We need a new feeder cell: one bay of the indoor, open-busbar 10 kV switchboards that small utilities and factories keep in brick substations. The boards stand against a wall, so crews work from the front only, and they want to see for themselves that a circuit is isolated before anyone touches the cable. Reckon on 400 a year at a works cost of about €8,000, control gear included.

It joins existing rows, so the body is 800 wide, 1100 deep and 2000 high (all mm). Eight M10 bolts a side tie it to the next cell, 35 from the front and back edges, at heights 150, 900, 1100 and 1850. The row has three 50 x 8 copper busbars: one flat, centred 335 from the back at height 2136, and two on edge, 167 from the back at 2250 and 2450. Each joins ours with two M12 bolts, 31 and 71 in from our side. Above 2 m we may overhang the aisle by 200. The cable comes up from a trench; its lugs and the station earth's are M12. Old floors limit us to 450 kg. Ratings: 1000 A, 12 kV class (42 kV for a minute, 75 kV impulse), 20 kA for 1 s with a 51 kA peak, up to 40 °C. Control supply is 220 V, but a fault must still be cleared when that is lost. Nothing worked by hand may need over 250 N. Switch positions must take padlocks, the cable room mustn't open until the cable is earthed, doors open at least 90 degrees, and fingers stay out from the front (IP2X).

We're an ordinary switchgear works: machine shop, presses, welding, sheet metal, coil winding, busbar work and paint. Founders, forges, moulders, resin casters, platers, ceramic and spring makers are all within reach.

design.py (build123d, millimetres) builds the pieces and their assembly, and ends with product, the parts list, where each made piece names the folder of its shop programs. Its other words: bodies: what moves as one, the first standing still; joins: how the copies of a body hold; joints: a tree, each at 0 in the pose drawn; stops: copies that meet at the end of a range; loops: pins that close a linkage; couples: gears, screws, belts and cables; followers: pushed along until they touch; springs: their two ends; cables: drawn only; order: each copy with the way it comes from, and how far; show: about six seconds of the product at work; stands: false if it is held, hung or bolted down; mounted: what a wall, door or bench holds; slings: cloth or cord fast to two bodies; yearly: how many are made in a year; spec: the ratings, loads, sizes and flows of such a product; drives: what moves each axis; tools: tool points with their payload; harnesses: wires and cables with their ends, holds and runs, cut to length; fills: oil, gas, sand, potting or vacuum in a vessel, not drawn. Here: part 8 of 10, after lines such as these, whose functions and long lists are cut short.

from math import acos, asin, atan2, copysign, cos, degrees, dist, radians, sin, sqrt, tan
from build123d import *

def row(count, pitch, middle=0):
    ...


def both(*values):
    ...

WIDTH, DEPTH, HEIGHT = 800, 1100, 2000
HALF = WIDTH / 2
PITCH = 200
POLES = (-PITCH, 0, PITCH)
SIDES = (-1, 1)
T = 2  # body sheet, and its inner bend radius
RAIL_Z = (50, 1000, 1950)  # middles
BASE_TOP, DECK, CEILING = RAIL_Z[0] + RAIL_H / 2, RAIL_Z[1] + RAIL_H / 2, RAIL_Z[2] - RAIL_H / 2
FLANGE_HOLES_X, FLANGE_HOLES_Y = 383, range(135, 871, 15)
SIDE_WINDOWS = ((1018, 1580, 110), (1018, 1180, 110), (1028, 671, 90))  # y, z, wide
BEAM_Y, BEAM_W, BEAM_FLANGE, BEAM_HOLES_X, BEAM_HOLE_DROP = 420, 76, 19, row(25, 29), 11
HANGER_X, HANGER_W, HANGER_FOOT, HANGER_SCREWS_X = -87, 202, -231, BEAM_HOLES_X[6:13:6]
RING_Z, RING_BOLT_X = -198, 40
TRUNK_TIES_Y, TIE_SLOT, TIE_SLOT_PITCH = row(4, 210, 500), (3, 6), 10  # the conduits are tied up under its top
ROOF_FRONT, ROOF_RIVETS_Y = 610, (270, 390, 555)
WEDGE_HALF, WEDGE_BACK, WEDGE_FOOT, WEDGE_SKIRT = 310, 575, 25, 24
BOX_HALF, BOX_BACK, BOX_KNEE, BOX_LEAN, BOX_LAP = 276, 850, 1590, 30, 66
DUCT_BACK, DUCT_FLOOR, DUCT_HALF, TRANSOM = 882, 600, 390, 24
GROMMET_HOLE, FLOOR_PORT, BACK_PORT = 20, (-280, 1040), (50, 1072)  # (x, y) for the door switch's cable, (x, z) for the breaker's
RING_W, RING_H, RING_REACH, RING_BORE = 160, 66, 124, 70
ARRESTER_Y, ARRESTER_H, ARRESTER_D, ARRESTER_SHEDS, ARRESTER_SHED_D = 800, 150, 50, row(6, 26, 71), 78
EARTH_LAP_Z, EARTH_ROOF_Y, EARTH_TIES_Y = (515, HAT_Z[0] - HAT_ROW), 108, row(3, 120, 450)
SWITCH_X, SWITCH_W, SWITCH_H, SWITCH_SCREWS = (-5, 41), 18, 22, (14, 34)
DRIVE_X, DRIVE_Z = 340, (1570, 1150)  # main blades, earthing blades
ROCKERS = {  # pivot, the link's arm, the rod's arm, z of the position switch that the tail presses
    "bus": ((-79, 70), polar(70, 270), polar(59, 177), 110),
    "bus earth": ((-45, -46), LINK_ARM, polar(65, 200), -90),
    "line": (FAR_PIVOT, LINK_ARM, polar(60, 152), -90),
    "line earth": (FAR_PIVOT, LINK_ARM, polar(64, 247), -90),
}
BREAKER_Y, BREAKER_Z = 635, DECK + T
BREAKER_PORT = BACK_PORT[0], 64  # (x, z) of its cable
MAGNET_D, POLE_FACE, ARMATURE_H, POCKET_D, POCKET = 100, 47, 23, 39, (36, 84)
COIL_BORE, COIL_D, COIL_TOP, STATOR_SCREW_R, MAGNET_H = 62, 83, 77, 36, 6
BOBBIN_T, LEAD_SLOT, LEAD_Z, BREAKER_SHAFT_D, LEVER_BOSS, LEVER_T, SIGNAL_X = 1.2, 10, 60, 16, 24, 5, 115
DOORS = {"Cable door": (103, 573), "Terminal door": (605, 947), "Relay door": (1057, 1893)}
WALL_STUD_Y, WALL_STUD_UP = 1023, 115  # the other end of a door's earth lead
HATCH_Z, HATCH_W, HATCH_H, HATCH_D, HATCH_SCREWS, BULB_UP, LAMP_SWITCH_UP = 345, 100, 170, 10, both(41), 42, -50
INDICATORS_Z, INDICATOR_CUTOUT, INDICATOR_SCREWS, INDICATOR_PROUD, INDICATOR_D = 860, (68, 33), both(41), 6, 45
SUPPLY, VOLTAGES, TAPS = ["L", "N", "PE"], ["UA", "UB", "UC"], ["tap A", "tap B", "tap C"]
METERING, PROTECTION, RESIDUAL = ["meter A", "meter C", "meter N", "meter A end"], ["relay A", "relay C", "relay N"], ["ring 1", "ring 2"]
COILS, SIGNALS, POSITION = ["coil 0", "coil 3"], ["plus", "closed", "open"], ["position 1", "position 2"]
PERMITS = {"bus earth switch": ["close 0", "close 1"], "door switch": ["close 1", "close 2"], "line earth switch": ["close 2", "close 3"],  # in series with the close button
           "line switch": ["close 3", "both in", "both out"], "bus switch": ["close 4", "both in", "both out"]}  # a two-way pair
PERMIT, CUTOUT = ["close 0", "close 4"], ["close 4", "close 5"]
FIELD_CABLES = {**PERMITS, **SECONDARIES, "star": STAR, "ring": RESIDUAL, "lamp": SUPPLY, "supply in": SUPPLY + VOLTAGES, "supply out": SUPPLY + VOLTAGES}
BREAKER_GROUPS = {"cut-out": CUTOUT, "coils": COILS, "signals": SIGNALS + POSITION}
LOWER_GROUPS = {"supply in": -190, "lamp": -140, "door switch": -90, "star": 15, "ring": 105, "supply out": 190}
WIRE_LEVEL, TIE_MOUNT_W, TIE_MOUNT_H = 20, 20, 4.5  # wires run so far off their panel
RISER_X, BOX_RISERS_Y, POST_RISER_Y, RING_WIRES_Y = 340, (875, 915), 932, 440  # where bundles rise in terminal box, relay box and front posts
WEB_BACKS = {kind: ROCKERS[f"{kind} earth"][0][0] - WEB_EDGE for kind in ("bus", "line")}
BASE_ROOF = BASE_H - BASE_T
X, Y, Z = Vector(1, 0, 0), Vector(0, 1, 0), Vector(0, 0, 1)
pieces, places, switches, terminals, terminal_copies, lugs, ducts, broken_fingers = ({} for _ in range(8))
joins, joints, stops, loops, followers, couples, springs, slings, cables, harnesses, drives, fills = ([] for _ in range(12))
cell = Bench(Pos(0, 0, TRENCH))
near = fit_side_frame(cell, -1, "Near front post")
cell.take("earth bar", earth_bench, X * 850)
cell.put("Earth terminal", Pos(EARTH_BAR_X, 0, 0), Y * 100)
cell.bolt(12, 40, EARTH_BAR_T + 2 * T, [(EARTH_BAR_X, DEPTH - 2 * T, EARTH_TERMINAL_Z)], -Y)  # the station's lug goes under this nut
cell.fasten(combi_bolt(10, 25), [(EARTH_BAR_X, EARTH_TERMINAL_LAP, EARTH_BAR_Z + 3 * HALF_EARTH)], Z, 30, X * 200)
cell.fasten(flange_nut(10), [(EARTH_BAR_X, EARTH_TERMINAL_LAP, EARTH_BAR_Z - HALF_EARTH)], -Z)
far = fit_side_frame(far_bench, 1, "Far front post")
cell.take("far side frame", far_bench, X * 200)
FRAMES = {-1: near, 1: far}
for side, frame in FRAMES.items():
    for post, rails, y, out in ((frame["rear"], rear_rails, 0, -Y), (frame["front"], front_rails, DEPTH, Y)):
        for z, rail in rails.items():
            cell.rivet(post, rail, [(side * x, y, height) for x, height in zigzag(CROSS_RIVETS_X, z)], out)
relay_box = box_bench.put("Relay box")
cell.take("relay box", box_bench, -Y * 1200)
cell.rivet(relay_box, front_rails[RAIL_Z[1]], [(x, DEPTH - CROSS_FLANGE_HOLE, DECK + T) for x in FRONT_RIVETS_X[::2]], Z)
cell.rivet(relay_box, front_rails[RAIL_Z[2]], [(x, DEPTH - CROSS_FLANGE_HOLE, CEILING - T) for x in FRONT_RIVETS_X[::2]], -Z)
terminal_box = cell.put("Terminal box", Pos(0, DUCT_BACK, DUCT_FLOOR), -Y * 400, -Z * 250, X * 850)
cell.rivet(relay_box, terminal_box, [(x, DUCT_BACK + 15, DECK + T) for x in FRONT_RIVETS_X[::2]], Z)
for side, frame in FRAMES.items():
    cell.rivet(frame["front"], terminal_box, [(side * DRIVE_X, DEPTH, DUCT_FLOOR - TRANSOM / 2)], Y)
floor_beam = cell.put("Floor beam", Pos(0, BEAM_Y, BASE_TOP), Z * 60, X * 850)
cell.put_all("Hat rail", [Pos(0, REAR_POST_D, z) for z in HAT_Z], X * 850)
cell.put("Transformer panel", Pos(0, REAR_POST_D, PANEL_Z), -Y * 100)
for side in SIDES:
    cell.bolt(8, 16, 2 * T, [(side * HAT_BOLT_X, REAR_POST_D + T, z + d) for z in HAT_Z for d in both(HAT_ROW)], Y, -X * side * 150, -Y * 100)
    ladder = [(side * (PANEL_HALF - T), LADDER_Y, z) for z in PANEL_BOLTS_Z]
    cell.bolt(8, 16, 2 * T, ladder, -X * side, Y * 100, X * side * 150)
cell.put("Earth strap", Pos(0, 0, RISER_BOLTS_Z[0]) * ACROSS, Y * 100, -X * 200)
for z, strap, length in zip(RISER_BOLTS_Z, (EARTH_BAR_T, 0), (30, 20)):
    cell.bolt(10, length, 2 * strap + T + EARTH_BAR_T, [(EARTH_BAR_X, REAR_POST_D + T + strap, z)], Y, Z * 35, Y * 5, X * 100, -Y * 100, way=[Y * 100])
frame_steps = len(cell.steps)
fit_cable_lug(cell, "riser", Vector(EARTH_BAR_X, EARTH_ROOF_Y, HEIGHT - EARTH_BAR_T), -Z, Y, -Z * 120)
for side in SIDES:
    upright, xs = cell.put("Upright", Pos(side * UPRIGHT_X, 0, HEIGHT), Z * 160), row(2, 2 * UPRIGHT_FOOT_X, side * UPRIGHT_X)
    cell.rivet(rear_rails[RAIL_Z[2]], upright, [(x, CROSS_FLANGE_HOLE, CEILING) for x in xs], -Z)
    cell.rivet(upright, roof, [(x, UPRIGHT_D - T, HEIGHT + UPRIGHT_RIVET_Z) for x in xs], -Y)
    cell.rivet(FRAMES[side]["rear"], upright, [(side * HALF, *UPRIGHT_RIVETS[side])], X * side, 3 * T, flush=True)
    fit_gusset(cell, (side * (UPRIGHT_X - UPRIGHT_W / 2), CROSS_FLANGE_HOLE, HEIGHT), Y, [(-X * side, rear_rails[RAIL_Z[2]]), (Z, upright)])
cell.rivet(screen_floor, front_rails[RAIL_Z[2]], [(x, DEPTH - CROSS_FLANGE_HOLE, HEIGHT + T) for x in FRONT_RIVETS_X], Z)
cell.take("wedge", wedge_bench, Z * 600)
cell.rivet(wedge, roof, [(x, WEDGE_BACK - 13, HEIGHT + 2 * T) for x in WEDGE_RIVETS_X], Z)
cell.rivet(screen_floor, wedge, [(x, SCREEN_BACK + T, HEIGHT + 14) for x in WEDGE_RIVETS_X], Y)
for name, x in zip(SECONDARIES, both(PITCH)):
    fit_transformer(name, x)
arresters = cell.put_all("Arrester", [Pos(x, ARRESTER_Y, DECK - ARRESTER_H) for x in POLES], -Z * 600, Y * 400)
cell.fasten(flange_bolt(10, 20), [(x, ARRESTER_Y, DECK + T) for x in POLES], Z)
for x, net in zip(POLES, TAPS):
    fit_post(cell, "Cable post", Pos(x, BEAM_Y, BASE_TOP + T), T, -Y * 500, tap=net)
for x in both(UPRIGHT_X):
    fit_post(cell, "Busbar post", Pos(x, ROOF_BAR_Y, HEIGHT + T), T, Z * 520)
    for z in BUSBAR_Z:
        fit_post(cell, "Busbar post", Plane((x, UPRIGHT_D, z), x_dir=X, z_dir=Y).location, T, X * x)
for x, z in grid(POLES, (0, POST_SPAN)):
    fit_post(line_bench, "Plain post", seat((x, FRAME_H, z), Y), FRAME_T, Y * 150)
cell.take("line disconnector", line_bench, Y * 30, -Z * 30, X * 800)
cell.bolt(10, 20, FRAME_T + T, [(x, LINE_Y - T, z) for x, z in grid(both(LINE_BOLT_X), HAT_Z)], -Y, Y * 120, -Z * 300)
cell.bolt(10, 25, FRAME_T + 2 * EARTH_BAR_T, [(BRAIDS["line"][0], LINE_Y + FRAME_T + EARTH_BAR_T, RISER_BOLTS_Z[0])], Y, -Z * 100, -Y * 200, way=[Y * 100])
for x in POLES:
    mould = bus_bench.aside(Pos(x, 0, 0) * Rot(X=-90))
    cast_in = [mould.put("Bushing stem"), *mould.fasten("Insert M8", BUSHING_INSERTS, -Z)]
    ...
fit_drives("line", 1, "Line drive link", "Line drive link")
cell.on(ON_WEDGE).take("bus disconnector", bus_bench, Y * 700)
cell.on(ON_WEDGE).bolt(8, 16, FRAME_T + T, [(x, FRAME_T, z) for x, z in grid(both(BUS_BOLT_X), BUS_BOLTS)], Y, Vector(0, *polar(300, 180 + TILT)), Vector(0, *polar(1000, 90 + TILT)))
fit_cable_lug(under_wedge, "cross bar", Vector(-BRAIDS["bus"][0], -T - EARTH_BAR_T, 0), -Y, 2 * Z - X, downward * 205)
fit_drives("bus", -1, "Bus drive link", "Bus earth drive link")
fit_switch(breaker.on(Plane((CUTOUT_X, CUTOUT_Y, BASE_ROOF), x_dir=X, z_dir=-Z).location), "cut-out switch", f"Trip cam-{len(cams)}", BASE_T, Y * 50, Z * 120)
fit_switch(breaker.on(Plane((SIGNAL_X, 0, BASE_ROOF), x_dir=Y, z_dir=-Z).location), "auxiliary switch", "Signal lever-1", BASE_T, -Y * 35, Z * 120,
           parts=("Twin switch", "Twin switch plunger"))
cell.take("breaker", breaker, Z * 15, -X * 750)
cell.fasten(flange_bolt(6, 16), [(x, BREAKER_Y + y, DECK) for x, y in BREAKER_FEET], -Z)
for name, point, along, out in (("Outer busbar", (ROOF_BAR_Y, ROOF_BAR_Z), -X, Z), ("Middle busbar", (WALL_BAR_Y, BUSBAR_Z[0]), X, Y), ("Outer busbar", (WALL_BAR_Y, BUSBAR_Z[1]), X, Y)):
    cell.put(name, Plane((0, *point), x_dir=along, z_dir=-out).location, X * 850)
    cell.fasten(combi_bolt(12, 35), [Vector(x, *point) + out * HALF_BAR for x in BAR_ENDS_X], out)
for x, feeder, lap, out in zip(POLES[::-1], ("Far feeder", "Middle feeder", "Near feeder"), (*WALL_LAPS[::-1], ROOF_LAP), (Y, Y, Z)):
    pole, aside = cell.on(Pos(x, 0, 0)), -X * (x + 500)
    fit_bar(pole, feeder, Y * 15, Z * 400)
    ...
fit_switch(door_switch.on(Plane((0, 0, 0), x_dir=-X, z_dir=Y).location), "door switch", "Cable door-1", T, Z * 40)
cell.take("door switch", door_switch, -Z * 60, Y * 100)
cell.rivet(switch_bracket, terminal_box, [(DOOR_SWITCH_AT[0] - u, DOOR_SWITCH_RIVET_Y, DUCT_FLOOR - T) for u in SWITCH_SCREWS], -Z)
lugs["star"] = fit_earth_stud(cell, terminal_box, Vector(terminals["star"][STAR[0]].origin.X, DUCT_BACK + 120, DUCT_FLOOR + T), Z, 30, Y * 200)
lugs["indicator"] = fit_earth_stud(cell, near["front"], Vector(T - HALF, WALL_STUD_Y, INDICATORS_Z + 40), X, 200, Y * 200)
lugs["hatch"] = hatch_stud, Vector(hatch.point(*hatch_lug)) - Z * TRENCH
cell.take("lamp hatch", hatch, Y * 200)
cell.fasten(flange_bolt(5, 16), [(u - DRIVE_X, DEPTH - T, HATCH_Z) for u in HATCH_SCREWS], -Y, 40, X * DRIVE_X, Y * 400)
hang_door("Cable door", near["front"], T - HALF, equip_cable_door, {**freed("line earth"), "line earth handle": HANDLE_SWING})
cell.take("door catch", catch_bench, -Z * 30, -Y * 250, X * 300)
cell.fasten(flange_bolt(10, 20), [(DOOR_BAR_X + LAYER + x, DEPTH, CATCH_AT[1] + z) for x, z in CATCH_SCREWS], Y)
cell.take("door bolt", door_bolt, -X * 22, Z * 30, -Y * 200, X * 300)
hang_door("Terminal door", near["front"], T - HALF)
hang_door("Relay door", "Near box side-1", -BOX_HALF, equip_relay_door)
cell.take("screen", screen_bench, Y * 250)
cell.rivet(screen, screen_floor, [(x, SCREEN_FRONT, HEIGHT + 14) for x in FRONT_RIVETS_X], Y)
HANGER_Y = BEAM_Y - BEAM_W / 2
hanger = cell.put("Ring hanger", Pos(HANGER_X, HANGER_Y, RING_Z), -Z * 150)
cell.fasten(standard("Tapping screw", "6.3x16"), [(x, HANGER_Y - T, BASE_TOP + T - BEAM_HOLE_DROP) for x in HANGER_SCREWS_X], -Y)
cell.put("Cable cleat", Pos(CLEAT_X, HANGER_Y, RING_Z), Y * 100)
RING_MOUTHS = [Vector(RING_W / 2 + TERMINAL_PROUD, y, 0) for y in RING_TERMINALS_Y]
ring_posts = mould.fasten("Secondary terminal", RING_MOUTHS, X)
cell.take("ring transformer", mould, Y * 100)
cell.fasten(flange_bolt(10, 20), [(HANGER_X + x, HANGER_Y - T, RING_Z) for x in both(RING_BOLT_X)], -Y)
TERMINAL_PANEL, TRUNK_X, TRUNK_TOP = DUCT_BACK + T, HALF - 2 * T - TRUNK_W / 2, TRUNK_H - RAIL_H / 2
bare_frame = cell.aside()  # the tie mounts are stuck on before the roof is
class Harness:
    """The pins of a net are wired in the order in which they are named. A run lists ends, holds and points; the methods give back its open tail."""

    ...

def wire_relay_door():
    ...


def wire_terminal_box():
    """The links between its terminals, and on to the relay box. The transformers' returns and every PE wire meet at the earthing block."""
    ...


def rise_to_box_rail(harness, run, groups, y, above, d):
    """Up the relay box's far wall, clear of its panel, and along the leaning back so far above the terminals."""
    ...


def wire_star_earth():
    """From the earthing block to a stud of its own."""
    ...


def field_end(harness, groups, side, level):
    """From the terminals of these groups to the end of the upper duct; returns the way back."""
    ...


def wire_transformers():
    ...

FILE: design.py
def wire_ring_transformer():
    loom, middle, trunk_z, cover = Harness("Ring transformer"), Vector(HANGER_X, HANGER_Y + T + RING_REACH, RING_Z), RAIL_Z[0] - 22, "conduit 9"
    run = loom.end("ring transformer", ring_posts[0], "ring M5", {net: middle + mouth for net, mouth in zip(RESIDUAL, RING_MOUTHS)}, Z, X)
    x = loom.place(run[0]).X
    run = loom.tie(run[:1], hanger, (x, HANGER_Y, RING_Z + 130), Y, Z, 12)
    run = loom.tie([*run, (x, HANGER_Y + 12, 30)], floor_beam, (PITCH - 70, RING_WIRES_Y, BASE_TOP), -Z, X, 12, cover=cover)
    run = loom.tie(run, floor_beam, (PITCH + 80, RING_WIRES_Y, BASE_TOP), -Z, X, 12, cover=cover)
    run = [*run, (TRUNK_X + 1, RING_WIRES_Y, BASE_TOP - 12), (TRUNK_X + 1, RING_WIRES_Y, trunk_z), (TRUNK_X, RING_WIRES_Y + 80, trunk_z)]
    run = loom.tie_in_trunk(run, "Wire trunk-1", TRUNK_TIES_Y[2:], RAIL_Z[0] + TRUNK_TOP - 6.5, cover)
    run = [*run, (TRUNK_X, POST_RISER_Y, trunk_z), (RISER_X + 10, POST_RISER_Y, BASE_TOP)]
    for z in row(3, 175, BASE_TOP + 255):
        run = loom.tie(run, far["front"], (HALF - T, POST_RISER_Y, z), -X, Z, 12, cover=cover)
    run = loom.tie([*run, (HALF - 12, POST_RISER_Y, DUCT_FLOOR + 25)], terminal_box, (RISER_X - 60, TERMINAL_PANEL, DUCT_FLOOR + 25), Y, -X, 12, cover=cover)
    loom.run(*run, (LOWER_GROUPS["ring"], TERMINAL_PANEL + 10, DUCT_FLOOR + 25), *loom.strip("ring", -1)[::-1])


def switch_leads(harness, name, nets, from_top=False):
    case, plane = switches[name][0], Plane(switches[name][1])
    at, out = ((SWITCH_SCREWS[1], 0, SWITCH_H), plane.z_dir) if from_top else ((SWITCH_X[1], 0, SWITCH_H / 2), plane.x_dir)
    return harness.row(name, case, plane.from_local_coords(at), out, nets, 3, plane.y_dir, "lead")


def wire_drive_switches(kind, side):
    """Down the inside of a front post, clear of rockers and rods."""
    loom, names, post, wall = Harness(f"{kind.capitalize()} switches", apart=True), (f"{kind} switch", f"{kind} earth switch"), FRAMES[side]["front"], side * (HALF - T)
    x, behind, branches = wall - side * 8, DEPTH + WEB_BACKS[kind] - 10, []
    for name, up in zip(names, (1, -1)):
        lead = switch_leads(loom, name, PERMITS[name], True)
        start = loom.place(name)
        z = start.Z + up * copysign(30, ROCKERS[name.removesuffix(" switch")][3])
        run = [*lead, (start.X, DEPTH - 42, start.Z), (start.X, behind, z), (x, behind, z)]
        branches.append(loom.tie(run, post, (wall, behind - 25, z), -X * side, -Y, 7, cover="sleeve"))
    if (top := loom.place(branches[0][0]).Z) > DRIVE_Z[0]:
        branches[0] = loom.tie([*branches[0], (x, POST_RISER_Y - 12, top)], post, (wall, POST_RISER_Y - 12, top - 250), -X * side, -Z, 7, cover="sleeve")
    run = loom.tie(loom.gather(branches, Vector(x, POST_RISER_Y - 12, 0), -Z), post, (wall, POST_RISER_Y - 12, DECK + 90), -X * side, -Z, 8, cover="sleeve")
    loom.run(*run, (side * (RISER_X + 12), POST_RISER_Y + 15, DECK + 15), (side * (RISER_X + 12), POST_RISER_Y + 15, DECK - 115), *field_end(loom, names, side, 29), cover="sleeve")


def wire_door_switch():
    loom, floor = Harness("Door switch"), DUCT_FLOOR + T
    lead = switch_leads(loom, "door switch", PERMITS["door switch"])
    turn, x = loom.place(lead[0]) - X * 14, LOWER_GROUPS["door switch"]
    run = [lead[0], turn, (turn.X, FLOOR_PORT[1], turn.Z), (*FLOOR_PORT, turn.Z), (*FLOOR_PORT, floor + 30)]
    run = loom.tie(run, terminal_box, (x - 70, FLOOR_PORT[1], floor), Z, X, 7, cover="sleeve")
    loom.run(*run, (x, FLOOR_PORT[1], floor + 8), (x, TERMINAL_PANEL + WIRE_LEVEL, floor + 8), *loom.strip("door switch", -1)[::-1], cover="sleeve")


def wire_supply(group, side):
    """To the next cell, through the side window."""
    loom, x, y, z = Harness(group.capitalize()), LOWER_GROUPS[group], SIDE_WINDOWS[2][0] - 28, DUCT_FLOOR + T
    run = loom.row("next cell", None, (side * HALF, y, z + 10), -X * side, FIELD_CABLES[group], 3, Y, "open")
    run = loom.tie(run, terminal_box, (side * (RISER_X - 20), y, z), Z, -X * side, 11, cover="sleeve")
    loom.run(*run, (x, y, z + 10), (x, TERMINAL_PANEL + WIRE_LEVEL, z + 10), *loom.strip(group, -1)[::-1], cover="sleeve")


def wire_breaker():
    """The three coils in series, soldered in their stators' slots, the cut-out switch and the auxiliary switch, out through the breaker's front and the back of the relay box."""
    loom, line = Harness("Breaker"), Vector(BACK_PORT[0], BREAKER_Y + 65, BREAKER_Z + BASE_ROOF - 5.5)
    leads = [[*loom.row(f"coil {phase}", f"Actuator coil-{k + 1}", (x, BREAKER_Y + COIL_D / 2, BREAKER_Z + LEAD_Z), Y, [f"coil {k}", f"coil {k + 1}"], 3, by="solder"),
              (x, BREAKER_Y + MAGNET_D / 2 + 6, BREAKER_Z + LEAD_Z)] for k, (phase, x) in enumerate(zip("ABC", POLES))]
    for k, end in enumerate(loom.ends.values(), 1):  # on the bench, before the stators go into the base
        end["after"] = f"Rod bush-{k}"
    port, y = BREAKER_Z + BREAKER_PORT[1], BOX_RISERS_Y[0]
    fork = loom.hold((line.X, line.Y + 22, port), Y)
    for branches, way in (([*leads[:2], [*(lead := switch_leads(loom, "cut-out switch", CUTOUT)), lead[-1] + X * 6]], X), ([leads[2], switch_leads(loom, "auxiliary switch", SIGNALS + POSITION)], -X)):
        loom.run(*loom.gather(branches, line, way), line - way * 20, (line.X, line.Y, port), fork)
    run = [fork, (line.X, BOX_BACK - 85, port), (line.X, BOX_BACK - 30, BACK_PORT[1]), (line.X, y + 5, BACK_PORT[1])]
    run = loom.tie(run, relay_box, (line.X + 90, y, DECK + T), Z, X, 11, cover="sleeve")
    rise_to_box_rail(loom, [*run, (BOX_HALF - 8, y, DECK + T + 7)], BREAKER_GROUPS, y, 65, 11)


def wire_voltage_indicator():
    """From the cable posts' taps along the floor beam and the near base rail, and up the front post."""
    loom, cover, wall = Harness("Voltage indicator"), "conduit 9", T - HALF
    taps = [loom.end(net, lugs[net][0], "ring M5", {net: lugs[net][1]}, Y, -X) for net in reversed(TAPS)]
    line, run = Vector(0, BEAM_Y + BEAM_W / 2 + 5, BASE_TOP + T - BEAM_FLANGE + 3), []
    for tap in taps:
        lug = loom.place(tap[0])
        foot = line + X * lug.X
        drop = [*tap, (lug.X, line.Y + 2, lug.Z), foot]
        if run:
            run = loom.run(*run, loom.hold(foot - X * 16, -X))
            loom.run(*drop, *run)
        hole = max(x for x in BEAM_HOLES_X if x < lug.X - 45)  # the tie passes through a hole of the flange
        run = loom.run(*(run or drop), loom.hold(line + X * hole, -X, tie=floor_beam))
    run = [*run, line - X * (HALF - 14)]
    for y in row(2, 220, 680):
        run = loom.tie(run, near["rails"][0], (wall + T, y, RAIL_Z[0] + 15), X, Y, 12, cover=cover)
    run = [*run, (-RISER_X - 10, POST_RISER_Y, RAIL_Z[0]), (-RISER_X - 10, POST_RISER_Y, BASE_TOP + 35)]
    for z in row(4, 180, BASE_TOP + 400):
        run = loom.tie(run, near["front"], (wall, POST_RISER_Y, z), X, Z, 12, cover=cover)
    top = Vector(loom.place(run[0]).X, POST_RISER_Y, INDICATORS_Z)
    run = loom.run(run[0], loom.hold(top - Z * 45, Z), cover=cover)
    plug = loom.row("indicator", "Voltage indicator-1", (-DRIVE_X, DEPTH - INDICATOR_D, INDICATORS_Z), -Y, [*TAPS, "PE"])
    earth = loom.end("earth", lugs["indicator"][0], "ring M6", {"PE": lugs["indicator"][1]}, -Z, X)
    loom.run(*run, top, plug[1] - Y * 40, plug[0], cover="sleeve")
    loom.run(*run, top - Z * 18, (wall + 3, WALL_STUD_Y, top.Z - 18), earth[0])


def wire_lamp():
    """A loop lets the hatch come out far enough to change the bulb."""
    loom, wall, y, z = Harness("Lamp"), T - HALF, POST_RISER_Y + 32, DUCT_FLOOR + 27
    tabs = [Vector(-DRIVE_X, DEPTH + HATCH_D - 20, HATCH_Z + LAMP_SWITCH_UP + d) for d in both(5)]
    run = loom.tie([*loom.strip("lamp", -1), (LOWER_GROUPS["lamp"], TERMINAL_PANEL + 10, z)], terminal_box, (45 - RISER_X, TERMINAL_PANEL, z), Y, -X, 7, cover="sleeve")
    run = [*run, (-RISER_X, TERMINAL_PANEL + 8, z), (-RISER_X, y, z), (wall + 8, y, z)]
    for level in (DUCT_FLOOR - 60, HATCH_Z - 20):
        run = loom.tie(run, near["front"], (wall, y, level), X, -Z, 7, cover="sleeve")
    supply = loom.row("switch in", "Lamp switch-1", tabs[0], -Y, SUPPLY[:2], 10, by="spade 4.8")
    earth, fork = loom.end("earth", lugs["hatch"][0], "ring M6", {"PE": lugs["hatch"][1]}, -Z, -Y), loom.hold(tabs[0] - Y * 45, Y)
    loom.run(run[0], (wall + 25, y, HATCH_Z - 140), tabs[0] + (0, -85, -60), fork, free=265, cover="sleeve")
    loom.run(fork, supply[0], cover="sleeve")
    loom.run(fork, earth[1] + (0, -18, -22), earth[0], free=80)
    switched = loom.row("switch out", "Lamp switch-1", tabs[1], -Y, ["L lamp", "N lamp"], 10, by="spade 4.8")
    socket = loom.row("holder", "Lamp holder-1", (-DRIVE_X, DEPTH, HATCH_Z + BULB_UP - 27), -Z, ["L lamp", "N lamp"], 6)
    loom.run(*switched, switched[1] + (0, -18, 20), *socket[::-1], free=80, cover="sleeve")


def wire_arrester(phase, arrester):
    """Its own lead hangs in a bow to the underside of the link."""
    link, lug = lugs[arrester]
    root, sag = Vector(lug.X, ARRESTER_Y, DECK - ARRESTER_H), Vector(0, -50, -70)
    harnesses.append({
        "name": f"Arrester lead {phase}",
        "ends": {"arrester": {"on": arrester, "by": "lead", "at": cell.point(*root), "out": cell.way(-Z)},
                 "link": {"on": link, "by": "ring M6", "at": cell.point(*lug), "out": cell.way(Y), "row": cell.way(-Z)}},
        "runs": [["arrester", 295, cell.point(*root + sag), "link"]],
        "cables": [{"kind": "1x6 silicone high-voltage cable, 12 kV, grey", "d": 9, "from": "arrester", "to": "link", "cores": [[f"phase {phase}", "1", "1", "grey", 0.001]]}],
    })


def wire_bus_earth():
    """From the cross bar under the wedge to the earth riser; it lies in the near top rail, and is tied to its flange."""
    link, rail = Harness("Bus earth link", wire=(120, "flex green-yellow", 0)), near["rails"][2]
    x, z, ends = -FLANGE_HOLES_X + 4, CEILING + T + 9, []
    for name in ("riser", "cross bar"):
        lug, mouth = lugs[name]
        link.end(name, lug, "lead", {"PE": mouth.origin}, mouth.x_dir)  # it comes with both lugs crimped on
        ends.append([name, mouth.origin + mouth.x_dir * 30])
    run = [*ends[0], (x, EARTH_TIES_Y[0] - 30, z)]
    for y in EARTH_TIES_Y:
        run = link.run(*run, link.hold((x, y, z), Y, tie=rail))
    link.run(*run, (x, ROOF_FRONT, z), (16 - WEDGE_HALF, ROOF_FRONT + 115, HEIGHT - 10), *ends[1][::-1])


wire_bus_earth()
for phase, arrester in zip("ABC", arresters):
    wire_arrester(phase, arrester)
wire_transformers()
wire_voltage_indicator()
wire_lamp()
wire_ring_transformer()
wire_breaker()
wire_door_switch()
for side, kind, group in zip(SIDES, ("bus", "line"), ("supply in", "supply out")):
    wire_drive_switches(kind, side)
    wire_supply(group, side)
wire_terminal_box()
wire_star_earth()
wire_relay_door()
cell.steps[frame_steps:frame_steps] = bare_frame.steps
for name, length in zip(DOORS, (335, 335, 230)):
    lead, ((on_door, start), (on_wall, end)) = Harness(f"{name} earth", wire=(4, "flex green-yellow", 0)), lugs[name.lower()]
    lead.run(*lead.end("door", on_door, "ring M6", {"PE": start}, Z, -Y), start + (-20, -40, 70), (start + end) / 2 - Y * 40,
             *lead.end("wall", on_wall, "ring M6", {"PE": end}, -Z, X)[::-1], free=length)


def on_both_posts(part, value):
    return {f"{kind} {part}": value for kind in ("line", "bus")}
